**Kick-off: wall-climbing toy bug robot, construction kit**

Our science-kit buyers want a small robot bug that walks up a window by itself. Children from 8 years build it, watch the drive work, then set it on glass. Rolling bugs are common; a climbing one will sell the box.

**Volume:** 100,000 a year.

**What it must do**
- Climb clean, upright glass, head up, at 5 mm/s or more on a fresh cell. It carries only its cell.
- Run for 3 hours on one LR03 cell (1.5 V; up to 10.5 mm across and 44.5 mm long), drawing about 0.3 W.
- Look like a six-legged insect, with its drive visible at work.

**Limits**
- 110 mm wide, 110 mm long and 75 mm high, with the legs anywhere in their stride.
- 90 g with the cell.
- A child's hand may press it on the glass with 12 N on one foot. A leg may be held fast while the motor runs. Neither may break it.
- EN 71 and EN IEC 62115.
- Assembly at home without glue or soldering, using one small screwdriver and any simple aids we pack.

**Cost:** €6 ex works, packed. This is a gift-price toy, so parts and tools must earn their place.

**Who makes it:** we are a mid-sized toy company with a tool room, moulding hall, printing and packing lines. Regular suppliers do sheet metal, springs, wire harnesses, die casting, turned and sintered parts, rubber, circuit boards, small motors, films and textiles.

Please come back with a layout, the load cases behind it, and an honest list of what still needs testing.

---

**What upright glass asks**

I estimate 80 g, or about 0.8 N. The centre of mass will lie about 30 mm off the glass, so the weight makes 0.8 × 30 = 24 N mm of tipping moment. Some feet must hold this while others move.

A fan could press the bug to the glass. With a friction of 0.5 it needs about 1.6 N. Over 60 cm² that is 270 Pa, and leakage through a 0.5 mm gap takes about 0.5 W before any losses. The whole allowance is 0.3 W. Magnets do not hold on glass. Passive suction cups use no power while they hold, so I choose them. The problem becomes letting go.

**Four walking feet, two still legs**

Diagonal pairs take turns. Six walking feet would hold better, but need twelve cranks instead of eight. The cost aim settles it: four legs walk, and the middle two are fixed blades that complete the insect.

The feet stand 58 mm apart along the climb, so the upper one sees at most 24 / 58 = 0.41 N of pull. Two feet also let the body roll about the line between them. Each must resist about 24 × 0.71 / 2 = 8.5 N mm of tilt.

**Keeping the soles flat**

One crank and a sliding guide 16.4 mm away would rock a leg by 14° at a 4 mm throw. That lifts the edge of a 25.5 mm cup by 3.1 mm, and it cannot seal. Each leg therefore rides on two equal cranks 16.4 mm apart, and its foot runs round an 8 mm circle without turning. An idler of 16 teeth links the two 30-tooth crank wheels. Both cranks are driven, so the linkage cannot flip where they line up.

The wheels run on 14.6 mm rims in the side walls. A pin at 4 mm, with its 6.5 mm collar, reaches 7.25 mm and so fits inside the rim: wheel and crank are one moulding that passes through the wall. The price is friction at a radius of 7.3 mm against a throw of 4 mm. The rims need a drop of oil.

**A foot that lets go when pulled**

When the pairs change, the new cups are pushed and the old ones pulled. I use that difference. A closed cap sits on a soft lip at the top of each cup's stem. Six silicone spokes, lifted 0.5 mm at an estimated 1.1 N/mm, hold it shut with 0.55 N. The lip is squeezed by 0.35 mm, so the cap leaves it only when the spokes pull with 1.1 × 0.85 = 0.94 N. An estimated vacuum of 0.05 bar on the 8 mm lip adds 50 mm² × 0.005 = 0.25 N. The vent opens at about 1.2 N.

Pressing a cup home takes an estimated 0.66 N. The upper holding foot then sees 0.41 + 0.66 = 1.07 N and stays shut. Further push vents the old cups. After 0.8 mm of lift, the cap's barbs carry the dish along.

Tilt bypasses the valve. It goes through a long hub to a ring under the dish, which bears on the cup's rim. A 12 N press closes the 0.3 mm between cap and hub floor, then follows the same path.

**One motor and 472 to 1**

A motor for each leg would bring four reductions and a way to keep them in step. One coreless 6 × 17 mm motor gives 0.14 N mm at 13,000 rpm, and 0.53 N mm stalled.

The train is a crown stage (27/8), four stages of 30/9 and an output of 34/30. Six dry meshes should pass 45 %:
- rated: 0.14 × 472 × 0.45 = 30 N mm at the cranks
- stalled: 113 N mm
- speed: 13,000 / 472 = 27.5 rpm

Walking asks an estimated 23 N mm as the root mean square of a turn. At the change, four feet at 1.2 N and 4 mm ask 19 N mm, and friction raises that to about 50 with oiled rims. A worm would save stages, but at 40 % efficiency, with three more meshes at 0.67 together, it leaves 0.14 × 472 × 0.4 × 0.67 = 18 N mm rated, which is too little.

Four identical double gears alternate on two 1.5 mm steel rods, so one mould makes all four. The last one drives both output gears.

A held leg puts 113 / 6.8 = 16.6 N on a tooth 3 mm wide. With a form factor of 0.3, that is 16.6 / (3 × 0.4 × 0.3) = 46 MPa, against about 65 for acetal. A metal output gear would only add cost.

**Cross shafts without machining**

Each output gear turns a left and a right crank, half a turn apart. A steel shaft with milled flats would be stiffer, but costs a machined part 200,000 times a year. Instead, half-posts moulded on wheels and gear lie against a flat acetal bar, bound by the gear's socket and a ring. The weakest place is a 0.55 mm gap where the 4 × 2 mm bar stands alone: 113 / (0.246 × 4 × 2²) = 29 MPa in shear, against about 37.

**Packing cell, motor and gears**

A cell laid across the body reaches 22.3 mm each side, where the body now needs 14. The legs would move out by 8 mm each, and the width would go from 99 to 115 mm. So the cell lies lengthwise beside the motor in one battery box, with the gears above. The bay is 10.8 mm wide, for a cell of up to 10.5, and one 44.5 mm long leaves the spring 2.9 mm.

All gear shafts except the motor's run across, so the body splits at its middle plane. A level split into top and bottom would put a seam through one row of wheel bearings and leave the other row in one half. Here each bearing is whole, and wheels, gears and battery box stack in from one side.

**Materials and moulds**

At this volume, every plastic piece is injection moulded. The body is clear ABS, so the drive shows; the rim oil speaks against polycarbonate, which it can crack. Wheels and gears are acetal for its low friction. The cups are compression-moulded silicone, with no gate on a sealing lip. The contacts are stamped steel and a coiled spring, nickel plated. Motor, switch, rods and screws are bought.

**Wires and battery door**

Three 0.7 mm leads join cell, switch and motor. They come ready soldered and press into clips. None crosses a joint. The lid has two tabs and a screw with a 1.35 mm waist, which keeps it in the lid as EN IEC 62115 asks.

**Building and mending it**

The child fills the battery box and builds the feet, then stacks wheels, rods, gears and box into the base half. Two packed jigs hold the crank timing until the closing half is on with three screws. Cell and lid follow. The legs hang on quarter-turn bolts, the feet slide in, and blades, head and shell click on. Head and shell pull off by hand. The cell changes from below.

**Check against the brief**

- Climbing upright glass: to be tested, since the cup and vent forces are estimates.
- Speed: met on paper. 16 mm a turn gives 7.3 mm/s. If the first 50° of each half turn gains nothing, 6.0 remains, against the 5 asked.
- Three hours: to be tested. It needs 0.2 A × 3 h = 0.6 Ah.
- Power: 1.5 V × 0.2 A = 0.3 W, met at the rated load.
- Size: met at 99 × 98 mm, and 65 mm high with a leg fully raised, within 110 × 110 × 75 mm.
- Mass: met by estimate, about 80 g of the 90 allowed.
- 12 N press: to be tested. The load bypasses the valve, but the stress in leg arm, crank pins and bolts has to be worked out.
- Held leg: missed on paper, and still to be tested. Output teeth and coupling bar stay below yield in a single stall, if the meshes pass 45 %. At 58 % the bar reaches its 37 MPa, so their best efficiency has to be measured and the bar sized for it. If the whole stall passes through one idler, its teeth see 113 / 7.5 = 15 N. Over a mesh of 1.2 mm that is 15 / (1.2 × 0.5 × 0.3) = 84 MPa, and they may yield. Idlers and crank wheels therefore mesh over 2.2 mm: 15 / (2.2 × 0.5 × 0.3) = 45 MPa. This takes 1 mm more body on each side, but the middle blades still set the width. The leg bolts may unlock. The leg itself takes 113 / 4 = 28 N, and its arm must be checked for that too.
- Insect look and visible drive: met, with six legs and clear body walls.
- Home assembly: no glue or soldering is left to the child, and one PH0 screwdriver fits all eight screws. The kit must also pack a key for the leg bolts. To be tested with children.
- EN 71 and EN IEC 62115: missed as drawn, and still to be tested. A stalled motor takes 0.7 A, about 1 W, and there is no fuse. A thermal cut-out on the motor must open the circuit before a stall overheats it; its switching temperature has to be worked out.
- Cost: not costed; parts, moulds and packing must be priced against the €6. One motor, passive cups, shared gears and moulded shafts serve it.

Weak spots, all still open:
- With dry rims, changing feet may ask 80 N mm, while a cell at 1.1 V, with its internal resistance, gives about 72. The bug then stalls. The wheels need a self-lubricating acetal, or the train more than 80 / 72 = 1.11 times the ratio.
- Oil on stressed clear ABS needs a cracking test. If it fails, the oil or the plastic must change.
- At the loose end of its tolerance, a leg bolt's click holds about 3.2 N mm. A hand that stalls the motor may drag it with 5.3 and unlock it. Deeper pips must hold more than that even then; their size has to be worked out, as a child must still turn the bolt.
- The holding foot has only 0.13 N in hand before its vent opens, and dirty glass will defeat it. The bug could then drop on a child, so the kit packs a line and a self-adhesive hook for the top of the window frame. The line runs from the eyelet on the bug's nose over the hook to a hand that takes in the slack as the bug climbs; it adds a little cost.

The model that follows still lacks the thermal cut-out, the deeper pips, the self-lubricating wheels or higher ratio, and the line with its hook, and all four hold up its release.

design.py (build123d, millimetres) builds the pieces and their assembly, and ends with product, the parts list, where each made piece names the folder of its shop programs. Its other words: bodies: what moves as one, the first standing still; joins: how the copies of a body hold; joints: a tree, each at 0 in the pose drawn; stops: copies that meet at the end of a range; loops: pins that close a linkage; couples: gears, screws, belts and cables; springs: their two ends; cables: drawn only; order: each copy with the way it comes from, and how far; show: about six seconds of the product at work; bends: pressed aside as the other moves; yearly: how many are made in a year; spec: the ratings, loads, sizes and flows of such a product; turn: leaves its place by turning; drives: what moves each axis; balances: it walks, flies, swims or balances. Part 1 of 2:

FILE: design.py
"""Gravity Bug: a wall-climbing microbot. One motor turns eight cranks; four legs with suction feet ride on them."""

from functools import cache
from math import acos, atan2, copysign, cos, degrees, hypot, pi, radians, sin, sqrt, tan

from build123d import *


# ---- Axes. The gearbox has its own origin, midway between the lower crank wheels; places in it are (y, z).
GEARBOX_Z = 21
GEARBOX = Pos(0, 0, GEARBOX_Z)
THROW = 4
UPPER, LOWER = (12.6, 16), (16.2, 0)  # crank wheels
IDLER = ((UPPER[0] + LOWER[0] + UPPER[1]) / 2, (UPPER[1] + LOWER[0] - UPPER[0]) / 2)  # square to both wheels
FOOT_X, FOOT_Y = 29.7, 29  # middle of a foot's circle
SPLAY = 40  # corner legs, off the long axis
DRAFT, SHUT_OFF = 0.6, 3.5  # lean of walls, and of faces where steel meets steel
GRIP, LEAD_IN, BARB = 0.04, 0.3, 0.2  # interference, chamfer and catch of pushed-on pieces

# ---- Gears
PRESSURE_ANGLE, BACKLASH = 20, 0.04
CRANK_MODULE, WHEEL_TEETH, IDLER_TEETH, IDLER_SHIFT = 0.5, 30, 16, 0.2
MODULE, SHIFT = 0.4, 0.25  # reduction gears; the motor's pinion is shifted out, the rings in
PINION_TEETH, RING_TEETH, OUTPUT_TEETH, MOTOR_TEETH, CROWN_TEETH = 9, 30, 34, 8, 27
PINION_SHIFT, PINION_ADDENDUM, RING_DEDENDUM = 0.4, 0.9, 1.35  # in modules
OUTPUT_SHIFT, OUTPUT_ADDENDUM = 0.37, 1.2  # long teeth: a contact ratio of 1.8, and about 1.2 with all play taken up
RATIO = CROWN_TEETH / MOTOR_TEETH * (RING_TEETH / PINION_TEETH) ** 4 * OUTPUT_TEETH / RING_TEETH
# The cranks ask about 23 N mm as the root mean square of a turn. Changing feet asks 50 with oiled rims and 80 with dry ones; a cell run down to 1.1 V gives 72.
MOTOR_RPM, MOTOR_RATED, MOTOR_STALL, EFFICIENCY = 13000, 0.14e-3, 0.53e-3, 0.45  # at 0.2 A; N m; of six dry meshes
RATED_TORQUE, STALL_TORQUE = (round(torque * RATIO * EFFICIENCY, 3) for torque in (MOTOR_RATED, MOTOR_STALL))
CRANK_SPEED = round(MOTOR_RPM * 6 / RATIO)  # degrees a second
ROD_D, LONG_ROD, SHORT_ROD, ROD_GRIP, GEAR_BORE = 1.5, 22, 8, 0.02, 1.56  # ISO 2338 pins
STAGE = MODULE * ((RING_TEETH + PINION_TEETH) / 2 + PINION_SHIFT - SHIFT) - (GEAR_BORE - ROD_D) / 2  # centre distance; the bores' play opens it
ROD_STAGGER, CROWN_Y, ROD_SEAT_D, ROD_ENDS, SHORT_ROD_X = 2.4, -1.2, 3.6, (-10, LONG_ROD - 10), -11.8
MESH_SPREAD = 360 * 14 / (RING_TEETH + OUTPUT_TEETH)  # a whole number of teeth, so that both output gears mesh in step
HIGH_ROD = (0, UPPER[1] + UPPER[0] / tan(radians(MESH_SPREAD)))
LOW_ROD = (-ROD_STAGGER, HIGH_ROD[1] - sqrt(STAGE**2 - ROD_STAGGER**2))
CROWN_ROD = (CROWN_Y, LOW_ROD[1] - sqrt(STAGE**2 - (ROD_STAGGER + CROWN_Y) ** 2))
RING_W, GEAR_WEB, DOUBLE_L, END_PLAY = 3, 1.3, 6.6, 0.15
WEB_D, GATE_WELL = (5, 8.4), 0.5  # a double gear's web, and how far its back is sunk for the gate
STACK_X = [-6.6 + k * (DOUBLE_L + END_PLAY) / 2 for k in range(4)]  # ring faces of the double gears
CROWN_X, CROWN_L, CROWN_DISC, CROWN_TOOTH, CROWN_PLAY = -9.25, 5.8, 1.15, 0.92, 0.05  # the teeth press its back on its boss
CROWN_FLANKS = [(5.15, 0.37, 0.18), (5.7, 0.61, 0.13)]  # radius, half width at root and tip
OUTPUT_X, OUTPUT_POST, OUTPUT_HUB = 0.55, 2.9, 8
SQUARE, POST_END, POST_SHOULDER = 4, 2.9, 7.5  # cross shaft: its side, and x at the end and shoulder of a wheel's post
COUPLING_L, SLEEVE_D, SLEEVE_BORE, SHAFT_PLAY, JAW = 21.4, 7.7, 5.3, 0.04, 1  # the bar runs on into a snug fork in each wheel
SLEEVE_L = POST_SHOULDER + OUTPUT_X - 0.2

# ---- Crank wheels, idlers and bolts
WHEEL_X, TEETH_W, WHEEL_T, WHEEL_PLATE, WHEEL_FLOAT = 10.2, 2.5, 4.4, 1.2, 0.1  # wheels and idlers mesh over 2.2 mm, to bear a stall
JOURNAL_D, WHEEL_POCKET_D = 14.6, 11.9
THRUST_D, THRUST_T = CRANK_MODULE * (WHEEL_TEETH + 2), 0.4  # a flange beside the teeth takes thrust and tilt
PIN_D, PIN_END, PIN_BORE, PIN_LEDGE, PIN_FOOT, COLLAR_D = 5.8, 19.8, 3.7, 1.5, 0.9, 6.5  # crank pin, hollow for its bolt
IDLER_BORE, IDLER_HUB, IDLER_MOUTH, IDLER_NOSE, IDLER_SET_BACK = 4.6, 6.7, 0.8, 6.9, 0.3  # its teeth keep clear of the wheels' flanges
BOLT_D, BOLT_HEAD = 8, 2.6
# Quarter-turn lock: solid lugs carry the pull and turn up to two ribs in the pin; two long prongs beyond them give the click
BOLT_SHANK, BOLT_LUG, BOLT_PRONG, BOLT_PRONG_L, BOLT_LOCKED = 2.5, 1.5, 1.1, 4.7, 135  # the last is the lugs' angle on the wheel
BOLT_SPAN, BOLT_GROOVE, BOLT_CLICK = PIN_BORE - 0.1, PIN_BORE + 0.5, PIN_BORE + 0.7  # over the lugs, the pin's grooves, and the pips, which hold the bolt against the leg's drag

# ---- Body halves
HALF_W, WALL, RIM_X, BAND_X = 14, 1.2, 14.4, 7.6
BODY_BOTTOM = -9
BAND = [(28.5, -9), (29, -3), (31.5, 2), (31.5, 8), (29.5, 13), (26, 19.5), (19, 24.8), (12, 26.5)]  # outline at the seam
FLANK = [(25.5, -9), (26, -3.4), (27, 1), (27, 7), (24, 11), (18, 17), (14, 22.5), (10.5, 25.5)]  # outline of the side wall
BARREL_R, PAD_R, RIM_R, OPENING_D = 9.6, 6.1, 8.7, 14.8
THRUST_X = WHEEL_X + TEETH_W + THRUST_T + WHEEL_FLOAT  # the faces that the wheels' flanges run on
NOTCH = [(6.25, -9), (3.5, -4.3)]  # lets out the battery box's lugs
THIRD_SCREW = (5.8, 8)
SCREWS = [(-IDLER[0], IDLER[1]), IDLER, THIRD_SCREW]
POST_D, POST_JOINT, SCREW_SEAT = 4.4, 10, 13.45  # screw posts, and x where they meet and where the heads sit
SCREW_D, SCREW_L, PILOT_D, SCREW_CLEAR = 2, 8, 1.7, 2.2  # thread-forming, PH0
PEG_W, PEG_T, PEG_L, SHELL_PEG_Y, HEAD_PEG_Z = 5, 3, 4.5, 9.2, 4.8  # pegs for shell and head
PEG_TONGUE, PEG_NOTCH, BARB_BACK = 2.2, 1.5, 35  # the barb's back slopes, so that a hand pulls the piece off
EYELET, EYELET_D, EYELET_T = (30.8, -5.5), 4.6, 1.2

# ---- Battery box
BOX_L, BOX_W, BOX_TOP, BOX_WALL, BOX_PARTING = 25.7, 10.1, 4, 1.1, -6  # half length, half width
BOX_FLOOR = BODY_BOTTOM + WALL
BAY_W, BAY_L, BAY_X, CELL_Z = 10.8, 23.1, 3.6, -2.5  # takes an IEC LR03 cell, 10.5 x 44.5 at most
CELL_D, CELL_L = 10.3, 44.3
MID_WALL = BAY_X - BAY_W / 2 - BOX_WALL  # its face on the motor's side
LID_EDGE = MID_WALL + 0.6
TAB_W, TAB_L, TAB_T = 7.6, 1.3, 1.4  # tabs in the grooves of the body
LUG_X, LUG_D, LUG_BORE, LUG_TOP, LUG_BOTTOM = 18.1, 7, 4.75, -4.5, -12  # lugs for the middle blades
KEY_W, KEY_L, KEY_H = 1.6, 3.6, 2.3  # a blade's key in the lug's neck
BACKING_D, BACKING_T, GUIDE_D, GUIDE_H = 13.8, 1.1, WHEEL_POCKET_D - 0.5, 0.8  # discs back the follower wheels; a ring on each centres its wheel until the body is shut
LID_SCREW_X, LID_EAR_T, LID_TAB_Y, LID_TAB_W, LID_SLIDE = 11.1, 1.5, 18.7, 3.6, 1.3
# Captive lid screw, as EN IEC 62115 asks: its thread is driven once through a lip in the lid's collar, which then lies in its waist
LID_SCREW_L, LID_WAIST_D, LID_WAIST_L, LID_SCREW_PITCH, LID_COLLAR_D, LID_COLLAR_H, LID_LIP = 7, 1.35, 2.6, 0.6, 4.2, 2.4, 0.8
MOTOR_X, MOTOR_Y, MOTOR_D, MOTOR_L, MOTOR_SHAFT = -5.9, 7.4, 6, 17, 0.8
MOTOR_PINION_Y, MOTOR_PINION_L, SADDLES, MOTOR_STOP = 3.4, 3.3, (12, 22), 4.7
WIRE_D, WIRE_Z, WIRE_LOW, CLIP_T = 0.7, -2.2, -4, 1.1  # the white lead lies under the motor, and lower under the crown gear
ROOF_CLIP_X, RED_CLIP_Y, BLACK_CLIP_Y, WHITE_CLIPS = -0.9, -21.4, 22.9, (CROWN_Y - 2.6, CROWN_Y + 2.6)
SWITCH_Y, SWITCH_L, SWITCH_W, SWITCH_H, SWITCH_TRAVEL, SWITCH_PITCH, SWITCH_LEVER = -11.2, 8.5, 3.7, 3.5, 2, 2.5, 3  # SS-12D00
SWITCH_FRAME, SWITCH_CLIP_W = (6.6, 10.8, 0.5), 2.2  # raised frame round the lever: across, along, high
PLATE_W, PLATE_T, PLATE_CORNER, BUMP_D, BUMP_H = 8, 0.4, 0.3, 2.4, 0.8  # contact plates
PLATE_TAB, PLATE_TAB_TOP, WIRE_HOLE, WIRE_HOLE_UP = 3, 8.4, 0.8, 7.3  # their solder tabs
CATCH_HOLE, CATCH_UP, PIP = 1.5, 4.8, 0.35  # a pip of the box clicks into this hole
CONTACT_WAY, PIP_TONGUE, PIP_ROOT = 6, 2.6, -4.4  # width of the way in; the tongue that carries the pip
PLATE_Y = BOX_L - WALL
CELL_END = -PLATE_Y + PLATE_T + BUMP_H + CELL_L
SPRING_D, SPRING_WIRE, SPRING_FREE, SPRING_FITTED = 5.2, 0.4, 6.5, PLATE_Y - PLATE_T - CELL_END

# ---- Head: eyes are (x, z, diameter, tube diameter, y of the tube's mouth, rise of the dome)
EYES = [(0, 17.5, 10.2, 13.4, -41.2, 1.4)] + [(x, z, 4.3, 7, -40, 0.8) for x in (-8.2, 8.2) for z in (14.4, 6.3)]
HEAD_ROWS = [  # y, and the half outline (x, z) there
    (-26, [(0.9, -2), (8, 1), (11, 5.5), (11.3, 12), (11.8, 18.6), (6, 22.6), (0, 23.4)]),
    (-37.4, [(0.8, -0.2), (6.8, 2.2), (9.8, 6), (9.9, 12), (9.4, 16), (4.6, 19), (0, 19.8)]),
    (-39.6, [(0.6, 1), (3.6, 2.8), (4.6, 6), (4.6, 11), (4, 14), (2.4, 16), (0, 16.6)]),
]
BROW_ROWS = [  # y, and the outline of the brow between the large eye and an upper one
    (-36.3, [(5.5, 16.4), (9.5, 16.4), (9.5, 17.1), (8.9, 17.7), (5.5, 17.9)]),
    (-35.7, [(5.4, 16.3), (10, 16.3), (10, 17.5), (9.2, 18.4), (5.4, 18.8)]),
    (-26.5, [(5.2, 16.1), (11.6, 16.1), (11.6, 18.5), (10.5, 19.9), (5.2, 22.7)]),
]
HEAD_BACK = [(-31.6, -20), (-31.6, 8.2), (-29.8, 13.2), (-26.8, 18.8), (-30, 40)]  # its rear edge follows the body's nose
EYE_END, BRIDGE, EYE_PLAY = HEAD_BACK[0][0], 1.1, 0.3  # the large eye is pressed in, the body's nose backs the lower ones

# ---- Shell: heights above the floor, a row for each y and a column for each x
SHELL_X = [0, 3.5, 7, 11, 16, 21, 28]
SHELL_ROWS = {
    -28: [43.6, 43.4, 42.8, 42.2, 40.4, 37.3, 29.8],
    -20: [49.9, 49.4, 48.3, 47.5, 46.1, 43.1, 35.6],
    -12: [53.9, 53, 51.3, 50.2, 48.7, 45.8, 38.2],
    -4: [56.8, 55.7, 53.5, 52, 50.6, 47.7, 39.8],
    4: [58.5, 57.4, 55.2, 53.2, 51.6, 48.5, 40.4],
    12: [58.7, 57.7, 55.9, 53.6, 51.1, 47.7, 39.5],
    20: [56.9, 56.3, 55.2, 53.3, 50.1, 46, 37.9],
    28: [52.1, 51.8, 51, 49.3, 45.8, 41.2, 33.8],
    36: [39.3, 39, 38.3, 37, 34.9, 31.8, 25.8],
}
SHELL_T, RIM_Z, SEAM_W, SEAM_DEPTH = 1.25, 45, 0.35, 0.2
SHELL_FRONT = [(0, -25.9), (5.6, -24.5), (10.6, -21), (12.9, -18.2), (14.4, -13.6), (18.5, -9.4), (22.3, -5.7), (25.2, -2.9)]
SHELL_REAR = [(25.2, 2.5), (21.9, 6), (19.2, 10), (17.6, 14), (18, 19), (18.7, 23.3), (16.2, 28.8), (10, 33.2), (0, 34.9)]
TAIL_EDGE = [(20, 36), (21, 44.2), (26.5, 44.2), (30, 42.8), (35.4, 39.2), (35.9, 32)]  # y, z of the cut that blunts the tail's steep edge
CROSS_SEAMS = [  # panel lines over the spine, from its middle outward
    [(0, -24.6), (4.5, -23.9), (8.7, -21.3)],
    [(0, -9.5), (5.2, -8.6), (8.6, -7.8), (11.3, -6.7)],
    [(0, 7), (4.3, 8.1), (8, 8.7), (13, 10)],
]
SIDE_SEAMS = [[(11.5, -0.3), (14.4, 0.5), (18, 3.8), (20.2, 6.9)], [(9.4, 19.9), (12, 23), (16.5, 25.2)]]

# ---- Legs, in their own plane: r outward from the foot's axis, z above the floor
BLADE_UPPER = [(38, 11.8, 4, 8.1), (42, 9.8, 4, 6.9), (46, 7.4, 3.3, 5.5), (50, 4.7, 1.9, 4.1), (54, 1.6, -0.3, 2.6), (57.2, -1.1, -2.3, 1.4)]  # z, ridge r, back r, half width
BLADE_LOWER = [(2.8, 19.4, 18.1, 1.7), (10, 19.2, 17.2, 3.5), (18, 18.3, 15.2, 5.4), (26, 16.4, 11.9, 7.1), (32, 14.4, 8.3, 7.9), BLADE_UPPER[0]]
RIDGE, WEB, FRAME = 1.9, 0.5, 2.5
SPINE, SPINE_R = 1.55, 68
BLADE_POCKETS = [  # the first two corners lie along the spine
    [(8.7, 41.7), (3.3, 50.3), (5.1, 43.3)],
    [(11.6, 35.7), (9.5, 40), (5.2, 41.9), (5.3, 38.6)],
    [(13.9, 30.1), (12.3, 34), (6.3, 36.8), (9.4, 32.4)],
    [(15.7, 24.4), (14.5, 28.4), (10.6, 30.4), (13.2, 26.4)],
    [(17.4, 16), (16.2, 22.5), (14.3, 24)],
]
KEEL, KEEL_WINDOW = [(8.9, 33), (9.6, 20.2), (13, 16), (15.8, 12), (18, 7.5), (17, 17), (13.5, 26)], [(10.6, 26.2), (10.8, 20.6), (14.6, 16), (12.9, 21.4)]
FRAME_TOP = [(7.6, 34.5), (4.9, 38.4), (0.5, 25.2), (-2, 25.2), (-6.2, 40.1), (-7.9, 39.8), (-10.3, 32.6)]
FRAME_POCKETS = [
    [(-7.05, 38.8), (-8.9, 33.1), (-5.5, 33)],
    [(-5.5, 31.9), (-9.2, 32), (-9.4, 28)],
    [(-4.7, 30.6), (-9, 26.4), (-3.4, 26.1)],
    [(3.2, 29.6), (2, 26.1), (6.3, 25.4), (6.4, 27.3)],
    [(3.8, 30.7), (6.4, 28.7), (6.5, 32.4), (5, 34.2)],
]
LEG_POCKETS = [[(-3.4, 25), (-8.8, 25.3), (-7.3, 20.5), (-6.2, 20.5)], [(0.3, 24.1), (-2.2, 24.1), (-4, 21.4), (2.4, 21.4)], [(6.2, 24.3), (1.6, 24.7), (4.4, 21.2), (6.2, 20.5)]]
MIDDLE_POCKETS = [[(-3.4, 25), (-8.8, 25.3), (-7, 20.2)], [(-1.9, 24.1), (-6.9, 17.6), (-2, 17.6), (0.8, 18.1)], [(-0.6, 24), (2.3, 18.3), (4.9, 20.4), (6.1, 24.3), (1.8, 24.6)]]
SLOT_BOTTOM, SLOT_ROOF, ARM_Z, ARM_END, COLLAR_RIBS = 16.6, 19.3, (27.3, 32.6), -18.7, (1, 3)
FOOT_PLAY, SLOT_LEAD = 0.15, 0.7  # of a foot's flange in the slot; length of the chamfers on the hooks
BAR_X, BAR_T, BAR_W, BAR_EYE = 15.7, 4, 8.4, 6
BAR_EYES = [(0, 0), (LOWER[0] - UPPER[0], LOWER[1] - UPPER[1])]
BAR_ENDS = [(BAR_EYES[1][0] * t, BAR_EYES[1][1] * t) for t in (-0.03, 1.03)]  # centres of its round ends
EYE_FLAT = BAR_T * tan(radians(SPLAY + 3))  # flats above and below let both mould halves reach through the slanting eyes
BAR_POCKET = [(-21, 25.4), (-17.6, 25.4), (-18.6, 32.6), (-22, 32.6)]
MIDDLE_X, MIDDLE_LIFT = 30.1, 0.4  # the middle blades' place against the legs' outline
PEG_SOLID, PEG_SLIT, PEG_BARB = 2.2, 2.5, 0.25  # their pegs: a solid root takes the blade's leverage, two long prongs click under the lug

# ---- Feet. The cap is a closed bell that slides in the dish's hub, over the cup's stem. Six spokes in the stem, lifted by the valve ring, pull
# the cap onto a soft lip on the stem's top. When the leg pulls with 1.2 N the cap leaves the lip, air comes in and the cup lets go.
# Tilting loads pass the valve by: the long hub takes them to the dish, whose ring bears on the cup's rim while the vacuum holds its neck
DISH_D, HUB_D, HUB_BORE, HUB_TOP, DISH_HOLE, DISH_FLOOR = 28.8, 13.4, 11.05, 15, 7.4, (4.5, 5.6)
PRESS_RING = [(11.9, 2.8), (12.2, 2.35), (13.3, 2.1)]  # it meets the cup's rim after 1.2 mm and 0.66 N
CUP_D, STEM_D, SEAT_Z = 25.5, 8.4, 11.7  # silicone of 60 Shore A
CUP_DEPTH, THROAT_D, STEM_BORE, LIP_ROOT_D, LIP_SQUEEZE, VALVE_LIFT = 3, 5.9, 6.8, 6, 0.35, 0.8
SPOKES, SPOKE_Z, SPOKE_W, SPOKE_T, SPOKE_LIFT, SPOKE_EYE_D, SPOKE_EYE_T = 6, 8.6, 1.2, 0.6, 0.5, 4.8, 0.9  # together 1.1 N/mm
VALVE_D, VALVE_Z, SPIGOT_D, BOSS_D = 5.3, 7, 3.9, 4
VALVE_TOP = SPOKE_Z + SPOKE_LIFT + SPOKE_EYE_T + 0.1  # the screw draws the ring's spigot against the cap's boss, and pinches no rubber
INSERT_D, INSERT_BORE, INSERT_SPAN, INSERT_T = 6.2, 4.4, 9.8, 1  # keeps the cup's neck open in the dish
CAP_D, CAP_FLANGE, FLANGE_Z, CAP_TOP = 10.9, 12.4, 17.6, 18.6
HEM_Z, CAP_BORE, CAP_SEAT_D, CAP_ROOF = DISH_FLOOR[1] + 0.3, 8.65, 6.4, 15.5
CLICK_W, CLICK_Z, CLICK_R, CLICK_TONGUE, SLIT = 2.4, 6.8, 5.75, 3, 0.9  # two barbs on tongues of the skirt click into pockets of the hub
STOP_Z = CLICK_Z + VALVE_LIFT  # the pockets' ceiling
LATCH_W, LATCH_T, LATCH_ROOT, LATCH_CATCH, LATCH_ROOM = 2.6, 1.1, -2.5, 0.35, 0.9  # a tongue in the cap's top latches it in the leg


def polar(radius, angle):
    return radius * cos(radians(angle)), radius * sin(radians(angle))


def both_ways(half):
    """A whole outline from its half on the positive side of the first axis."""
    return half + [(-u, v) for u, v in reversed(half) if u]


def inset(half, wall):
    """An open half outline, moved inward (to its left) by a wall."""
    normals = [Vector(a[1] - b[1], b[0] - a[0]).normalized() for a, b in zip(half, half[1:])]
    moved = [Vector(*p) + (m + n) * (wall / (1 + m.dot(n))) for p, m, n in zip(half, [normals[0], *normals], [*normals, normals[-1]])]
    return [(p.X, p.Y) for p in moved]


def outline(points, plane=Plane.XY):
    """A polygon on a plane, facing the plane's way."""
    area = sum(a[0] * b[1] - b[0] * a[1] for a, b in zip(points, [*points[1:], points[0]]))
    with BuildSketch(plane) as sketch:
        Polygon(*(points if area > 0 else points[::-1]), align=None)
    return sketch.sketch


def disc(diameter, centres=((0, 0),), plane=Plane.XY):
    with BuildSketch(plane) as sketch:
        with Locations(*centres):
            Circle(diameter / 2)
    return sketch.sketch


def oblong(u0, u1, v0, v1, plane=Plane.XY):
    return outline([(u0, v0), (u1, v0), (u1, v1), (u0, v1)], plane)


def level(z):
    return Plane.XY.offset(z)


def across(x):
    return Plane.YZ.offset(x)


def facing(y):
    return Plane.XZ.offset(-y)


def turned(points, x=0.0):
    """Adds a body of revolution from its outline (r, z), about an upright axis at x."""
    revolve(outline([(x + r, z) for r, z in points], Plane.XZ), Axis((x, 0, 0), (0, 0, 1)))


def tooth_ring(teeth, module, shift=0.0, turn=0.0, addendum=1.0, dedendum=1.25):
    """Involute teeth; the first points along x, turned by turn."""
    angle, pitch = radians(PRESSURE_ANGLE), module * teeth / 2
    base, tip, root = pitch * cos(angle), pitch + module * (addendum + shift), pitch - module * (dedendum - shift)
    start = max(base, root)

    def flank(radius, side, middle):
        roll = acos(min(base / radius, 1))
        half = (pi / 2 + 2 * shift * tan(angle) - BACKLASH / module) / teeth + tan(angle) - angle - tan(roll) + roll
        return polar(radius, middle + side * degrees(half))

    edges = []
    for k in range(teeth):
        middle = turn + 360 * k / teeth
        edges += [Edge.make_three_point_arc(*(flank(r, side, middle) for r in (start, (start + tip) / 2, tip))) for side in (-1, 1)]
        edges.append(Edge.make_line(flank(tip, -1, middle), flank(tip, 1, middle)))
        gap = [flank(start, 1, middle), polar(root, middle + 180 / teeth), flank(start, -1, middle + 360 / teeth)]
        if root < start - 0.05:
            gap[1:2] = [flank(root, 1, middle), flank(root, -1, middle + 360 / teeth)]
        edges += [Edge.make_line(a, b) for a, b in zip(gap, gap[1:])]
    face = Face(Wire(edges))
    return face if face.normal_at().Z > 0 else -face


def in_mesh(place, teeth, angle, mate_place, mate_teeth):
    """The angle of a gear whose teeth fall between those of a gear that stands at angle."""
    line = degrees(atan2(mate_place[1] - place[1], mate_place[0] - place[0]))
    return line + 180 - (180 - (line - angle) * teeth) / mate_teeth


# ---- Body halves, drawn on the +x side and mirrored for the base
def mirrored(place):
    return [place, (-place[0], place[1])]


def hull(wall=0.0):
    """The faceted outside of a body half, or with wall the room in it, which is open below."""
    lean = tan(radians(1))
    rows = [(0, BAND, wall), (BAND_X - wall / 3, BAND, wall + BAND_X * lean), (HALF_W - wall, FLANK, wall * 0.55)]
    sections = []
    for x, half, inward in rows:
        moved, bottom = inset(half, inward), BODY_BOTTOM + (x * tan(radians(DRAFT)) if wall == 0 else x / 10 - 3)
        sections.append(outline(both_ways([(moved[0][0], bottom), *moved[1:-1], (moved[-1][0], half[-1][1] - inward)]), across(x)))
    with BuildPart() as body:
        loft(sections, ruled=True)
        extrude(disc(2 * (BARREL_R - wall) + 0.3, mirrored(UPPER), across(0)), HALF_W - wall, taper=DRAFT)
        extrude(disc(2 * (PAD_R - wall) + 0.3, mirrored(IDLER), across(0)), HALF_W - wall, taper=DRAFT)
    return body.part


def post(place, diameter, end, mode=Mode.ADD):
    """A drafted boss from the inside of the side wall to x = end."""
    extrude(disc(diameter, [place], across(HALF_W - WALL)), end - HALF_W + WALL, taper=DRAFT, mode=mode)


def rod_seat(place, end, rod_end, play=-ROD_GRIP, offset=0.0):
    """A boss up to x = end, with a socket that is straight at its bottom and opens toward a chamfered mouth."""
    post((place[0], place[1] + offset), ROD_SEAT_D, end)
    bore, straight = ROD_D + play, min(2.8, rod_end - end - LEAD_IN - 0.1)
    extrude(disc(bore, [place], across(rod_end)), -straight, mode=Mode.SUBTRACT)
    mouth = [(bore, rod_end - straight), (bore + 0.1, end + LEAD_IN), (bore + 2 * LEAD_IN - offset / 2, end)]
    loft([disc(diameter, [place], across(x)) for diameter, x in mouth], ruled=True, mode=Mode.SUBTRACT)


@cache
def body_half():
    """What both halves share: wall, wheel openings, notch, grooves for the battery box and eyelets."""
    wheels = mirrored(UPPER) + mirrored(LOWER)
    with BuildPart() as half:
        add(hull())
        extrude(disc(2 * RIM_R, wheels, across(HALF_W)), RIM_X - HALF_W)
        extrude(disc(2 * PAD_R - 1.6, mirrored(IDLER), across(HALF_W)), RIM_X - HALF_W)
        extrude(disc(EYELET_D, mirrored(EYELET), across(0)), EYELET_T)
        add(hull(WALL), mode=Mode.SUBTRACT)
        for way in (-1, 1):
            for z in (BOX_PARTING - 1.2, BOX_PARTING + TAB_T + 0.1):  # the groove's two ribs
                loft([oblong(way * (BOX_L + 0.2 - t), way * y, z - t, z + 1.1 + t, across(x)) for x, y, t in ((0, 28.2, 0), (BAND_X, 28, 0.08), (HALF_W - 2, 26.3, 0.12))], ruled=True)
        extrude(disc(OPENING_D, wheels, across(RIM_X)), HALF_W - WALL - RIM_X, mode=Mode.SUBTRACT)
        extrude(disc(THRUST_D + 0.6, wheels, across(THRUST_X)), HALF_W - WALL - THRUST_X, mode=Mode.SUBTRACT)  # seats for the flanges
        extrude(disc(OPENING_D + 0.4, wheels, across(THRUST_X)), 0.25, taper=45, mode=Mode.SUBTRACT)  # lead-in for the journals
        extrude(outline(both_ways(NOTCH), across(HALF_W - WALL)), 2 * WALL, mode=Mode.SUBTRACT)
        extrude(disc(2, mirrored((EYELET[0] + 0.1, EYELET[1])), across(0)), EYELET_T, mode=Mode.SUBTRACT)
    return half.part


def make_closing_half():
    with BuildPart() as half:
        add(body_half())
        rod_seat(LOW_ROD, STACK_X[2] + DOUBLE_L + END_PLAY, ROD_ENDS[1] + 0.2, play=0.03)
        rod_seat(HIGH_ROD, STACK_X[3] + DOUBLE_L + END_PLAY, ROD_ENDS[1] + 0.2, play=0.03)
        for place in SCREWS:
            post(place, POST_D if place != THIRD_SCREW else POST_D - 0.3, POST_JOINT)
            extrude(disc(SCREW_CLEAR, [place], across(POST_JOINT)), RIM_X - POST_JOINT, taper=DRAFT, mode=Mode.SUBTRACT)
            loft([disc(4, [place], across(SCREW_SEAT)), disc(6.4 if place != THIRD_SCREW else 5, [place], across(RIM_X + 0.1))], mode=Mode.SUBTRACT)
    return half.part


def peg_roots():
    """Where the pegs start: two on top, then the front and the rear one."""
    top, nose = BAND[-1][1] + 0.1, BAND[2][0] + 0.1
    return [Plane((0, way * SHELL_PEG_Y, top), (1, 0, 0), (0, 0, 1)) for way in (-1, 1)] + [Plane((0, way * nose, HEAD_PEG_Z), (1, 0, 0), (0, way, 0)) for way in (-1, 1)]


def peg_socket(root, depth):
    """One end wall of the socket is a tongue, whose barb falls into the peg's notch."""
    end, side = (PEG_W - GRIP) / 2, Plane(root.origin, root.y_dir, root.x_dir)
    extrude(oblong(GRIP / 2 - PEG_T / 2, PEG_T / 2 - GRIP / 2, -end, end, root), depth, taper=DRAFT, mode=Mode.SUBTRACT)
    for way in (-1, 1):
        extrude(oblong(way * PEG_TONGUE / 2, way * (PEG_TONGUE / 2 + 0.8), end - 0.6, end + 2, root), depth, taper=DRAFT, mode=Mode.SUBTRACT)
    run, back = 1 / tan(radians(BARB_BACK)), PEG_NOTCH - 0.03
    extrude(outline([(end + 0.1, 0.2), (end - BARB, 0.8), (end - BARB, back - BARB * run), (end + 0.1, back + 0.1 * run)], side), PEG_TONGUE / 2, both=True)


def make_base_half():
    with BuildPart() as half:
        add(body_half())
        rod_seat(CROWN_ROD, CROWN_PLAY - CROWN_X, -SHORT_ROD_X)
        rod_seat(LOW_ROD, END_PLAY - STACK_X[0], -ROD_ENDS[0])
        rod_seat(HIGH_ROD, END_PLAY - STACK_X[1], -ROD_ENDS[0], offset=0.45)  # set off to clear the first ring
        for place in SCREWS:
            post(place, POST_D if place != THIRD_SCREW else POST_D - 0.2, -POST_JOINT)
            extrude(disc(PILOT_D, [place], across(-POST_JOINT)), SCREW_L - 2.5, taper=DRAFT, mode=Mode.SUBTRACT)
            extrude(disc(2, [place], across(RIM_X)), -12, taper=DRAFT, mode=Mode.SUBTRACT)  # cored out
        for root in peg_roots():  # pegs for shell and head stand over the seam
            peg = extrude(oblong(-PEG_T / 2, PEG_T / 2, -PEG_W / 2, PEG_W / 2, root), PEG_L, taper=DRAFT, mode=Mode.PRIVATE)
            add(peg.solid().chamfer(LEAD_IN, None, peg.faces().sort_by(Axis(root.origin, root.z_dir))[-1].edges()))
            extrude(oblong(0, PEG_T / 2, -PEG_W / 2, PEG_W / 2, root), -0.5)
            extrude(oblong(-PEG_T, PEG_T, PEG_W / 2 - BARB - 0.1, PEG_W, root.offset(0.2)), PEG_NOTCH - 0.2, mode=Mode.SUBTRACT)
        mirror(about=Plane.YZ, mode=Mode.REPLACE)
    return half.part


# ---- Gears and cranks, each about its own z
def bolt_way(plane, locked):
    """The keyhole in a crank pin, or with locked the room beyond it: a quarter turn between two ribs, with a groove at each end for the bolt's pips."""
    with BuildSketch(plane) as way:
        with Locations((THROW, 0)):
            Circle(BOLT_SHANK / 2 + (0.15 if locked else 0.05))
            SlotOverall(BOLT_GROOVE, BOLT_LUG + 0.15, rotation=BOLT_LOCKED - 90)
            if locked:
                SlotOverall(BOLT_GROOVE, BOLT_LUG + 0.15, rotation=BOLT_LOCKED)
        if locked:
            for middle in (BOLT_LOCKED - 45, BOLT_LOCKED + 135):
                quarter = outline([(0, 0), polar(PIN_D, middle - 45), polar(PIN_D, middle + 45)])
                add(Pos(THROW, 0) * (disc(PIN_BORE) & quarter))
    return way.sketch


def crank_wheel(tooth_turn):
    top, rim, flange = PIN_END - WHEEL_X, JOURNAL_D / 2, TEETH_W + THRUST_T
    collar, r = BAR_X - 0.1 - WHEEL_X, PIN_D / 2
    with BuildPart() as wheel:
        extrude(tooth_ring(WHEEL_TEETH, CRANK_MODULE, turn=tooth_turn), TEETH_W)
        turned([(0, TEETH_W), (THRUST_D / 2 + 0.05, TEETH_W), (THRUST_D / 2 + 0.05, flange), (rim, flange), (rim, WHEEL_T - LEAD_IN), (rim - LEAD_IN, WHEEL_T), (0, WHEEL_T)])
        extrude(disc(WHEEL_POCKET_D), WHEEL_T - WHEEL_PLATE, mode=Mode.SUBTRACT)
        extrude(outline([(-4.4, 0), (0.5, -0.5), (0.5, 0.5)], level(WHEEL_T)), -0.3, mode=Mode.SUBTRACT)  # timing mark
        # Beside the teeth the pin's foot is slimmer than its collar, and keeps clear of the idler's tips
        turned([(0, PIN_FOOT), (r - 0.05, PIN_FOOT), (r - 0.05, TEETH_W), (COLLAR_D / 2, TEETH_W), (COLLAR_D / 2, collar), (r, collar), (r - 0.05, top - LEAD_IN), (r - 0.05 - LEAD_IN, top), (0, top)], THROW)
        extrude(bolt_way(level(top - PIN_LEDGE), locked=True), PIN_FOOT + PIN_LEDGE - top, taper=-DRAFT, mode=Mode.SUBTRACT)
        extrude(bolt_way(level(top), locked=False), -PIN_LEDGE, mode=Mode.SUBTRACT)
    return wheel.part


def half_square(plane, side=1):
    """One half of the cross shaft's section; its corners are rounded to the ring's bore."""
    with BuildSketch(plane) as half:
        with Locations((0, side * SQUARE / 4)):
            Rectangle(SQUARE, SQUARE / 2)
        Circle((SLEEVE_BORE - SHAFT_PLAY) / 2, mode=Mode.INTERSECT)
    return half.sketch


def half_post(z, length, side=1):
    """A length of one half of the cross shaft from z, with a lead-in at its end."""
    end = z + length
    extrude(half_square(level(z), side), length - copysign(LEAD_IN, length))
    extrude(half_square(level(end - copysign(LEAD_IN, length)), side), copysign(LEAD_IN, length), taper=30)


def make_driven_wheel():
    root, shoulder, side = WHEEL_T - WHEEL_PLATE, POST_SHOULDER - WHEEL_X, (SQUARE + SHAFT_PLAY) / 2
    with BuildPart() as wheel:
        add(crank_wheel(0))
        extrude(oblong(-side - JAW, side, -side - JAW, side + 0.3, level(root)), shoulder - root, taper=DRAFT)
        extrude(oblong(-side, side + 0.1, -side, 0, level(shoulder)), PIN_FOOT - shoulder, mode=Mode.SUBTRACT)  # fork for the bar's end
        half_post(shoulder, POST_END - POST_SHOULDER)  # beside the bar, so that a pair is half a turn apart
    return wheel.part


def make_follower_wheel():
    with BuildPart() as wheel:
        add(crank_wheel(180 / WHEEL_TEETH))  # half a tooth on, so that both pins point the same way
    return wheel.part


def make_idler():
    length, back = HALF_W - WALL - 2 * WHEEL_FLOAT, IDLER_SET_BACK + TEETH_W
    with BuildPart() as idler:
        extrude(disc(IDLER_NOSE), IDLER_SET_BACK)  # runs on the wall
        extrude(tooth_ring(IDLER_TEETH, CRANK_MODULE, IDLER_SHIFT).moved(Pos(0, 0, IDLER_SET_BACK)), TEETH_W)
        extrude(disc(IDLER_HUB, plane=level(back)), length - back, taper=DRAFT)
        extrude(disc(IDLER_BORE), length, taper=-DRAFT, mode=Mode.SUBTRACT)
        extrude(disc(IDLER_NOSE - 0.5), IDLER_MOUTH, taper=52, mode=Mode.SUBTRACT)  # lead-in, in which the gate lies sunk
    return idler.part


def pinion_teeth():
    return tooth_ring(PINION_TEETH, MODULE, PINION_SHIFT, addendum=PINION_ADDENDUM)


def make_double_gear():
    with BuildPart() as gear:
        extrude(tooth_ring(RING_TEETH, MODULE, -SHIFT, dedendum=RING_DEDENDUM), RING_W)
        for z, depth in ((0, GATE_WELL), (RING_W, GATE_WELL + GEAR_WEB - RING_W)):  # cored to a web
            extrude(disc(WEB_D[1], plane=level(z)) - disc(WEB_D[0], plane=level(z)), depth, mode=Mode.SUBTRACT)
        extrude(pinion_teeth(), DOUBLE_L)
        extrude(disc(GEAR_BORE), DOUBLE_L, mode=Mode.SUBTRACT)
    return gear.part


def make_crown_gear():
    with BuildPart() as gear:
        extrude(disc(2 * CROWN_FLANKS[1][0] + 0.1), CROWN_DISC)
        extrude(pinion_teeth(), CROWN_L)
        top = CROWN_DISC + CROWN_TOOTH
        tooth = loft([outline([(-root, CROWN_DISC), (root, CROWN_DISC), (tip, top), (-tip, top)], across(r)) for r, root, tip in CROWN_FLANKS], ruled=True, mode=Mode.PRIVATE)
        with PolarLocations(0, CROWN_TEETH):
            add(tooth)
        extrude(disc(GEAR_BORE), CROWN_L, mode=Mode.SUBTRACT)
    return gear.part


def make_motor_pinion():
    with BuildPart() as pinion:
        extrude(tooth_ring(MOTOR_TEETH, MODULE, SHIFT), MOTOR_PINION_L)
        extrude(disc(MOTOR_SHAFT - GRIP), MOTOR_PINION_L, mode=Mode.SUBTRACT)  # 5 % tight
    return pinion.part


def make_output_gear():
    side, length, face = (SQUARE + SHAFT_PLAY) / 2, POST_SHOULDER - 0.1 - OUTPUT_X, STACK_X[3] - OUTPUT_X
    with BuildPart() as gear:
        extrude(tooth_ring(OUTPUT_TEETH, MODULE, OUTPUT_SHIFT, addendum=OUTPUT_ADDENDUM).moved(Pos(0, 0, face)), RING_W)
        extrude(disc(10.6, plane=level(face + RING_W)), GEAR_WEB - RING_W, mode=Mode.SUBTRACT)  # cored to a web
        for end in (0, length):
            extrude(disc(OUTPUT_HUB, plane=level(face)), end - face, taper=DRAFT)
        half_post(0, -OUTPUT_POST)
        extrude(oblong(-side, side, -side, 0), length, mode=Mode.SUBTRACT)  # way for the bar
        extrude(oblong(-side, side, -side, side, level(length)), POST_END - 0.1 - OUTPUT_X - length, mode=Mode.SUBTRACT)  # socket
    return gear.part


def make_coupling_bar():
    with BuildPart() as bar:
        for way in (-1, 1):
            half_post(0, way * COUPLING_L / 2, side=-1)
    return bar.part


def make_shaft_ring():
    outer, bore, half = SLEEVE_D / 2, SLEEVE_BORE / 2, SLEEVE_L / 2
    lean = half * tan(radians(DRAFT))
    with BuildPart() as ring:
        turned([(bore, 0), (outer, 0), (outer - lean, half), (bore + lean + 0.1, half), (bore + lean, half - LEAD_IN)])
        mirror(about=Plane.XY)
    return ring.part


def make_locking_bolt():
    lug, relief = -PIN_LEDGE - 0.05, 0.45
    root, slit = lug - BOLT_LUG, BOLT_SPAN - 2 * BOLT_PRONG
    tip = root - BOLT_PRONG_L
    with BuildPart() as bolt:
        with BuildSketch(Plane.XZ):
            with BuildLine():
                Polyline((0, 0), (PIN_D / 2, 0), (BOLT_D / 2, 0.1), (BOLT_D / 2, 1.2))
                ThreePointArc((BOLT_D / 2, 1.2), (2.9, 2.1), (1.5, BOLT_HEAD - 0.1))
                Polyline((1.5, BOLT_HEAD - 0.1), (0, BOLT_HEAD), (0, 0))
            make_face()
        revolve(axis=Axis.Z)
        extrude(oblong(-0.55, 0.55, 1.7, BOLT_HEAD, Plane.XZ), BOLT_D / 2, both=True, taper=-DRAFT, mode=Mode.SUBTRACT)  # slot for the key
        extrude(oblong(-2.1, 2.1, -1, relief, Plane.XZ), BOLT_D / 2, both=True, taper=-DRAFT, mode=Mode.SUBTRACT)  # clears the wheel's gate
        extrude(disc(BOLT_SHANK, plane=level(root)), relief + 0.1 - root)
        with BuildSketch(level(lug)):  # lugs, which run on as the prongs
            Circle(BOLT_SPAN / 2)
            Rectangle(BOLT_SPAN, BOLT_LUG, mode=Mode.INTERSECT)
        extrude(amount=tip + LEAD_IN - lug)
        with BuildSketch(level(tip + LEAD_IN)) as pips:
            SlotOverall(BOLT_CLICK, BOLT_LUG)
        extrude(amount=0.5)
        extrude(pips.sketch, -LEAD_IN, taper=40)
        with BuildSketch(Plane.XZ):
            with Locations((0, tip - slit / 2)):
                RectangleRounded(slit, BOLT_PRONG_L + slit / 2, 0.6, align=(Align.CENTER, Align.MIN))
        extrude(amount=BOLT_SHANK, both=True, mode=Mode.SUBTRACT)
    return bolt.part


# ---- Battery box, in the gearbox's coordinates
def pip_groove():
    """Lets the core reach the underside of the pip."""
    ledge = CELL_Z + CATCH_UP - 0.5
    wider, deeper = ((ledge - BODY_BOTTOM) * tan(radians(angle)) for angle in (SHUT_OFF, DRAFT))
    with BuildPart() as groove:
        loft([oblong(-0.55 - w, 0.55 + w, CELL_END - w, PLATE_Y + 0.06 + d, level(z)) for z, w, d in ((ledge, 0, 0), (BODY_BOTTOM, wider, deeper))], ruled=True)
    return groove.part


@cache
def contact_slot():
    """The room for a contact at the rear of the bay: it slides in from above, with its wire, past a pip on a tongue of the end wall."""
    grip, half, foot_z, pip = PLATE_W / 2 - GRIP, CONTACT_WAY / 2, CELL_Z - PLATE_W / 2, CELL_Z + CATCH_UP
    with BuildPart() as slot:
        loft([oblong(-grip - t, grip + t, PLATE_Y - PLATE_T - t, PLATE_Y + t, level(z)) for z, t in ((foot_z, 0), (foot_z + 2.8, 0), (BOX_TOP, 0.08))], ruled=True)
        extrude(oblong(-half, half, CELL_END - 1, PLATE_Y - PLATE_T + 0.1, level(BOX_TOP)), BOX_FLOOR - BOX_TOP, taper=-DRAFT)
        extrude(oblong(-half - 0.15, half + 0.15, CELL_END, PLATE_Y - PLATE_T + 0.25, level(BOX_FLOOR)), -WALL)
        for way in (-1, 1):
            extrude(oblong(way * PIP_TONGUE / 2, way * (PIP_TONGUE / 2 + 0.7), PLATE_Y - 0.1, BOX_L, level(PIP_ROOT)), BOX_TOP - PIP_ROOT, taper=-DRAFT)
        ramp = [(PLATE_Y + 0.2, pip - 0.5), (PLATE_Y - PIP, pip - 0.5), (PLATE_Y - PIP, pip - 0.2), (PLATE_Y + 0.2, pip + 0.9)]
        extrude(outline(ramp, Plane.YZ), 0.5, both=True, mode=Mode.SUBTRACT)
        add(pip_groove())
    return slot.part


def clip_windows():
    """Let the core reach the undersides of the barbs that hold the switch."""
    ledge, half, end = BOX_FLOOR + SWITCH_H + 0.05, SWITCH_CLIP_W / 2 + 0.05, SWITCH_L / 2
    wider, deeper = ((ledge - BODY_BOTTOM) * tan(radians(angle)) for angle in (SHUT_OFF, DRAFT))
    with BuildPart() as windows:
        for way in (-1, 1):
            rows = ((ledge, 0, 0), (BODY_BOTTOM, wider, deeper))
            loft([oblong(MOTOR_X - half - w, MOTOR_X + half + w, SWITCH_Y + way * (end - 0.7 - w), SWITCH_Y + way * (end + 0.06 + d), level(z)) for z, w, d in rows], ruled=True)
    return windows.part


def lead_clip(place, base, wire_z, turn=0):
    """A fork that a lead is pressed into; turn 0 is for a lead along y."""
    half, top = WIRE_D / 2, wire_z + 0.7
    with BuildPart(mode=Mode.PRIVATE) as clip:
        extrude(oblong(-half - CLIP_T, half + CLIP_T, -CLIP_T / 2, CLIP_T / 2, level(base)), top - base, taper=DRAFT)
        extrude(outline(both_ways([(half, wire_z - half), (half, top - LEAD_IN), (half + LEAD_IN, top)]), Plane.XZ), CLIP_T, both=True, mode=Mode.SUBTRACT)
    add(Pos(*place) * Rot(0, 0, turn) * clip.part)

def make_battery_box():
    inner_l, bay0, bay1 = PLATE_Y - 0.1, BAY_X - BAY_W / 2, BAY_X + BAY_W / 2
    tray0, motor_z, roof = MOTOR_X - MOTOR_D / 2 + 0.08, CROWN_ROD[1], BOX_TOP - BOX_WALL
    with BuildPart() as box:
        plan = oblong(-BOX_W, BOX_W, -BOX_L, BOX_L, level(BOX_PARTING))
        extrude(plan, BOX_TOP - BOX_PARTING, taper=DRAFT)
        extrude(plan, BODY_BOTTOM - BOX_PARTING, taper=DRAFT)
        extrude(oblong(-TAB_W / 2, TAB_W / 2, -BOX_L - TAB_L, BOX_L + TAB_L, level(BOX_PARTING)), TAB_T)
        extrude(oblong(WALL + 0.05 - HALF_W, HALF_W - WALL - 0.05, -7.5, 7.5, level(BOX_FLOOR)), BOX_PARTING - BOX_FLOOR)  # shoulders
        for way in (-1, 1):  # lugs for the middle blades
            necks = []
            for z, half in ((BOX_FLOOR, 4.2), (BOX_PARTING, 4.2), (LUG_TOP, 3.3)):
                neck = [(9.2, -half), (14.2, -half), (LUG_X - 1, -3), (LUG_X - 1, 3), (14.2, half), (9.2, half)]
                necks.append(outline([(way * u, v) for u, v in neck], level(z)))
            loft(necks, ruled=True)
            centre, bore = [(way * LUG_X, 0)], LUG_BORE / 2
            for z in (LUG_TOP, LUG_BOTTOM):
                extrude(disc(LUG_D, centre, level(BOX_PARTING)), z - BOX_PARTING, taper=DRAFT)
            extrude(disc(LUG_BORE, centre, level(LUG_BOTTOM)), LUG_TOP - LUG_BOTTOM, taper=-DRAFT, mode=Mode.SUBTRACT)
            extrude(disc(2 * (bore + 0.35), centre, level(LUG_TOP)), -LEAD_IN - 0.1, taper=40, mode=Mode.SUBTRACT)
            extrude(oblong(way * (LUG_X - KEY_L), way * LUG_X, -KEY_W / 2, KEY_W / 2, level(LUG_TOP)), -KEY_H, mode=Mode.SUBTRACT)
            for end in (-1, 1):  # behind each follower wheel
                face = Plane((way * BOX_W, end * LOWER[0], LOWER[1]), z_dir=(way, 0, 0))
                extrude(disc(BACKING_D, plane=face), -BACKING_T)
                extrude(disc(GUIDE_D, plane=face), GUIDE_H, taper=10)
                extrude(disc(GUIDE_D - 2, plane=face), GUIDE_H, taper=-10, mode=Mode.SUBTRACT)
        # Cell bay, open below, with the lid's seat and a slot for each contact
        extrude(oblong(LID_EDGE - 0.1, BOX_W + 1, -BAY_L, BAY_L, level(BODY_BOTTOM)), WALL, mode=Mode.SUBTRACT)
        extrude(oblong(bay0, bay1, -BAY_L, BAY_L, level(BOX_FLOOR)), roof - BOX_FLOOR, taper=DRAFT, mode=Mode.SUBTRACT)
        for turn in (0, 180):
            add(Pos(BAY_X, 0) * Rot(0, 0, turn) * contact_slot(), mode=Mode.SUBTRACT)
        extrude(disc(POST_D, [(LID_SCREW_X, 0)], level(BOX_FLOOR)), -WALL)
        extrude(disc(PILOT_D - 0.1, [(LID_SCREW_X, 0)], level(BODY_BOTTOM)), LUG_TOP - BODY_BOTTOM, taper=DRAFT, mode=Mode.SUBTRACT)
        # Tray for switch and motor, open above
        extrude(oblong(tray0, MID_WALL, -inner_l, inner_l, level(BOX_FLOOR)), BOX_TOP - BOX_FLOOR, taper=-DRAFT, mode=Mode.SUBTRACT)
        extrude(oblong(MID_WALL - 0.8, MID_WALL + 0.3, -inner_l - 0.3, inner_l + 0.3, level(BOX_FLOOR)), BOX_WALL)  # ties the floor to the middle wall
        extrude(outline([(CROWN_Y + y, z) for y, z in both_ways([(5.5, LUG_TOP), (6.5, BOX_TOP)])], across(-BOX_W - 1)), 2.5, mode=Mode.SUBTRACT)  # gap for the crown gear
        extrude(oblong(MOTOR_X - 1.9, MOTOR_X + 1.9, inner_l - 0.5, BOX_L, level(WIRE_Z - WIRE_D)), BOX_TOP - WIRE_Z + WIRE_D, taper=-DRAFT, mode=Mode.SUBTRACT)  # way for the leads; its edges stop the motor
        extrude(oblong(CROWN_X + CROWN_L + END_PLAY, MID_WALL + 0.3, CROWN_Y - 1.3, CROWN_Y + 1.3, level(BOX_TOP)), BOX_FLOOR - BOX_TOP, taper=-DRAFT)  # stops the crown gear and its rod
        for y, seat, lip in ((MOTOR_Y - 0.55, MOTOR_STOP, 0), *((y, MOTOR_D - 2 * GRIP, BARB) for y in SADDLES)):  # the motor's stop and two clips
            if lip:
                extrude(oblong(0.15 - BOX_W, MID_WALL + 0.9, y - 0.45, y + 0.45, level(BOX_TOP)), 1)
            extrude(oblong(tray0 - 0.3, MID_WALL + 0.3, y - 0.45, y + 0.45, level(BOX_TOP)), BOX_FLOOR - BOX_TOP, taper=-DRAFT)
            with BuildSketch(facing(y)):
                with Locations((MOTOR_X, motor_z)):
                    Circle(seat / 2)
                    Rectangle(seat - 2 * lip, 4, align=(Align.CENTER, Align.MIN))
                    Rectangle(WIRE_D, motor_z - WIRE_Z + WIRE_D, align=(Align.CENTER, Align.MAX))  # grips the white wire
            extrude(amount=0.7, both=True, mode=Mode.SUBTRACT)
        for way in (-1, 1):  # the switch lies between two ribs and two clips
            end, top, side = way * SWITCH_L / 2, BOX_FLOOR + SWITCH_H + 0.05, MOTOR_X + way * SWITCH_W / 2
            extrude(oblong(side, side + way * 1.5, SWITCH_Y - 3.4, SWITCH_Y + 3.4, level(BOX_FLOOR)), 2.2)
            extrude(oblong(MOTOR_X - 1.9, MOTOR_X + 1.9, SWITCH_Y + end, SWITCH_Y + end + way * 1.15, level(BOX_FLOOR)), top + 1 - BOX_FLOOR, taper=DRAFT)
            barb = [(0.2, top + 1), (-BARB, top + 0.3), (-BARB, top), (0.2, top)]
            extrude(outline([(SWITCH_Y + end + way * u, z) for u, z in barb], across(MOTOR_X)), SWITCH_CLIP_W / 2, both=True)
        add(clip_windows(), mode=Mode.SUBTRACT)
        extrude(oblong(MOTOR_X - 1.25, MOTOR_X + 1.25, SWITCH_Y - 2.2, SWITCH_Y + 2.2, level(BODY_BOTTOM)), WALL, mode=Mode.SUBTRACT)
        with BuildSketch(level(BODY_BOTTOM)):  # frame round the lever
            with Locations((MOTOR_X, SWITCH_Y)):
                RectangleRounded(*SWITCH_FRAME[:2], 1.2)
                RectangleRounded(SWITCH_FRAME[0] - 1.6, SWITCH_FRAME[1] - 1.6, 0.4, mode=Mode.SUBTRACT)
        extrude(amount=-SWITCH_FRAME[2])
        lead_clip((ROOF_CLIP_X, RED_CLIP_Y), BOX_TOP, CELL_Z + WIRE_HOLE_UP, turn=90)
        lead_clip((ROOF_CLIP_X, BLACK_CLIP_Y), BOX_TOP, CELL_Z + WIRE_HOLE_UP)
        for y in WHITE_CLIPS:
            lead_clip((MOTOR_X, y), BOX_FLOOR, WIRE_LOW)
        for way in (-1, 1):  # windows for the lid's tabs
            sides = [way * LID_TAB_Y + v for v in (-LID_TAB_W / 2 - 0.2, LID_TAB_W / 2 + 0.2)]
            extrude(oblong(MID_WALL - LID_SLIDE, bay0 + 0.2, *sides, level(BOX_FLOOR)), WALL + 0.2, mode=Mode.SUBTRACT)
            extrude(oblong(MID_WALL, bay0 + 0.2, *sides, level(BOX_FLOOR)), -WALL, mode=Mode.SUBTRACT)
    return box.part


def make_battery_lid():
    notch = POST_D / 2 + 0.1
    with BuildPart() as lid:
        extrude(oblong(LID_EDGE, BOX_W, 0.1 - BAY_L, BAY_L - 0.1, level(BODY_BOTTOM)), WALL)
        with BuildSketch(level(BODY_BOTTOM)):  # lets the lid slide on past the screw boss
            SlotCenterPoint((LID_SCREW_X, 0), (LID_SCREW_X - LID_SLIDE, 0), 2 * notch)
        extrude(amount=WALL, mode=Mode.SUBTRACT)
        centre, root, half = [(LID_SCREW_X, 0)], LID_SCREW_X - LID_SLIDE - notch - WALL, notch + WALL
        extrude(outline([(x, y) for y, x in both_ways([(2, root), (half, root + 1.5), (half, BOX_W), (1.4, LID_SCREW_X + 1.4)])], level(BODY_BOTTOM)), -LID_EAR_T)  # ear under the boss
        extrude(disc(LID_COLLAR_D, centre, level(BODY_BOTTOM)), -LID_COLLAR_H)
        extrude(disc(SCREW_CLEAR, centre, level(BODY_BOTTOM)), LID_LIP - LID_COLLAR_H, mode=Mode.SUBTRACT)  # the thread backs into this pocket, and then lifts the lid
        extrude(disc(PILOT_D - 0.1, centre, level(BODY_BOTTOM)), -LID_COLLAR_H, mode=Mode.SUBTRACT)
        for way in (-1, 1):
            extrude(oblong(MID_WALL + 0.2 - LID_SLIDE, LID_EDGE + WALL, way * LID_TAB_Y - LID_TAB_W / 2, way * LID_TAB_Y + LID_TAB_W / 2, level(BOX_FLOOR)), WALL)
    return lid.part


def make_contact_plate():
    with BuildPart() as plate:
        with BuildSketch() as blank:
            Rectangle(PLATE_W, PLATE_W)
            Rectangle(PLATE_TAB, PLATE_TAB_TOP, align=(Align.CENTER, Align.MIN))
            fillet(blank.vertices(), PLATE_CORNER)
            for hole, up in ((WIRE_HOLE, WIRE_HOLE_UP), (CATCH_HOLE, CATCH_UP)):
                with Locations((0, up)):
                    Circle(hole / 2, mode=Mode.SUBTRACT)
        extrude(amount=PLATE_T)
        for z, mode in ((PLATE_T, Mode.ADD), (0, Mode.SUBTRACT)):  # embossed bump
            with Locations((0, 0, z)):
                Cone(BUMP_D / 2 + BUMP_H, BUMP_D / 2, BUMP_H, align=(Align.CENTER, Align.CENTER, Align.MIN), mode=mode)
    return plate.part


def make_contact_spring():
    with BuildPart() as spring:
        extrude(disc(SPRING_D), SPRING_FITTED)
        extrude(disc(SPRING_D - 2 * SPRING_WIRE), SPRING_FITTED, mode=Mode.SUBTRACT)
    return spring.part


# ---- Head and shell
def head_facets(wall=0.0):
    """The head's faceted body, or with wall the room in it."""
    rows = [(y + wall, [(half[0][0] - wall / 4, half[0][1] + wall), *inset(half, wall)[1:-1], (0, half[-1][1] - wall)]) for y, half in HEAD_ROWS]
    with BuildPart() as body:
        loft([outline(both_ways(half), facing(y)) for y, half in rows], ruled=True)
    return body.part


def behind_head():
    return outline([*HEAD_BACK, (0, HEAD_BACK[-1][1]), (0, HEAD_BACK[0][1])], across(0))


def make_head():
    back = HEAD_ROWS[0][0]
    with BuildPart() as head:
        add(head_facets())
        for x, z, eye, tube, mouth, _ in EYES:
            extrude(disc(tube, [(x, z)], facing(mouth + 0.6)), mouth + 0.6 - back, taper=-1.5)
            extrude(disc(tube - 1.1, [(x, z)], facing(mouth)), -0.6)  # bezel
        for way in (-1, 1):
            loft([outline([(way * x, z) for x, z in brow], facing(y)) for y, brow in BROW_ROWS], ruled=True)
        add(head_facets(WALL), mode=Mode.SUBTRACT)
        for x, z, eye, tube, mouth, _ in EYES:
            extrude(disc(eye + (EYE_PLAY if x else -GRIP), [(x, z)], facing(mouth)), mouth - back - 1, taper=-DRAFT, mode=Mode.SUBTRACT)
        root = peg_roots()[2]
        depth = root.origin.Y - HEAD_ROWS[2][0] - WALL
        extrude(disc(7.4, plane=root), depth + 0.2, taper=-DRAFT)
        peg_socket(root, depth)
        extrude(behind_head(), 15, both=True, mode=Mode.SUBTRACT)
    return head.part


def make_eye_insert():
    with BuildPart() as insert:
        for x, z, eye, _, mouth, rise in EYES:
            r, flare = eye / 2, (EYE_END - mouth) * tan(radians(DRAFT))
            with BuildSketch(Plane.XY.offset(z)):
                with BuildLine():
                    arc = RadiusArc((x, mouth - rise), (x + r, mouth), -(r * r + rise * rise) / (2 * rise))
                    Polyline(arc @ 1, (x + r + flare, EYE_END), (x + r - 1.1, EYE_END), (x + r - 1.25, mouth + 0.9), (x, mouth + 1.2 - rise), arc @ 0)
                make_face()
            revolve(axis=Axis((x, 0, z), (0, 1, 0)))
        (_, big, *_), (x, high, *_), (_, low, *_) = EYES[0], EYES[3], EYES[4]
        for way in (-1, 1):  # bridges that make the five eyes one piece
            for bar in ([(x - 1.3, low + 1.5), (x - 0.1, low + 1.5), (x - 0.1, high - 1.5), (x - 1.3, high - 1.5)], [(4, big - 2.3), (x - 1.7, high - 0.1), (x - 1.3, high + 1), (4.4, big - 1.2)]):
                extrude(outline([(way * u, v) for u, v in bar], facing(EYE_END)), BRIDGE)
    return insert.part


@cache
def under_shell(wall=0.0):
    """All that lies under the shell's top, or a wall further in."""
    ys, rows, sections = list(SHELL_ROWS), list(SHELL_ROWS.values()), []
    for i, y in enumerate(ys):
        half, before, after = [], max(i - 1, 0), min(i + 1, len(ys) - 1)
        for k, x in enumerate(SHELL_X):
            left, right = abs(k - 1), min(k + 1, len(SHELL_X) - 1)
            along = (rows[after][k] - rows[before][k]) / (ys[after] - ys[before])
            sideways = (rows[i][right] - rows[i][left]) / (SHELL_X[right] - SHELL_X[left]) if k else 0
            half.append((x, y, rows[i][k] - wall * hypot(1, along, sideways)))
        points = [(-x, y, z) for x, y, z in half[:0:-1]] + half
        corners = [points[-1], (SHELL_X[-1], y, 10), (-SHELL_X[-1], y, 10), points[0]]
        crown = Edge.make_spline([Vector(*p) for p in points], parameters=[p[0] for p in points])
        sections.append(Wire([crown, *(Edge.make_line(a, b) for a, b in zip(corners, corners[1:]))]))
    return Solid.make_loft(sections)


def shell_plan(z):
    """The rim seen from above, at the height z."""
    size = 1 + (RIM_Z - z) * tan(radians(3)) / SHELL_FRONT[-1][0]  # it leans in
    front, rear = ([(size * x, size * y) for x, y in half] for half in (SHELL_FRONT[::-1], SHELL_REAR))
    with BuildSketch(level(z)) as plan:
        with BuildLine():
            for half in (front, rear):
                Spline(*half, *[(-x, y) for x, y in half[-2::-1]])
            for way in (-1, 1):
                Line((way * front[0][0], front[0][1]), (way * rear[0][0], rear[0][1]))
        make_face()
    return plan.sketch
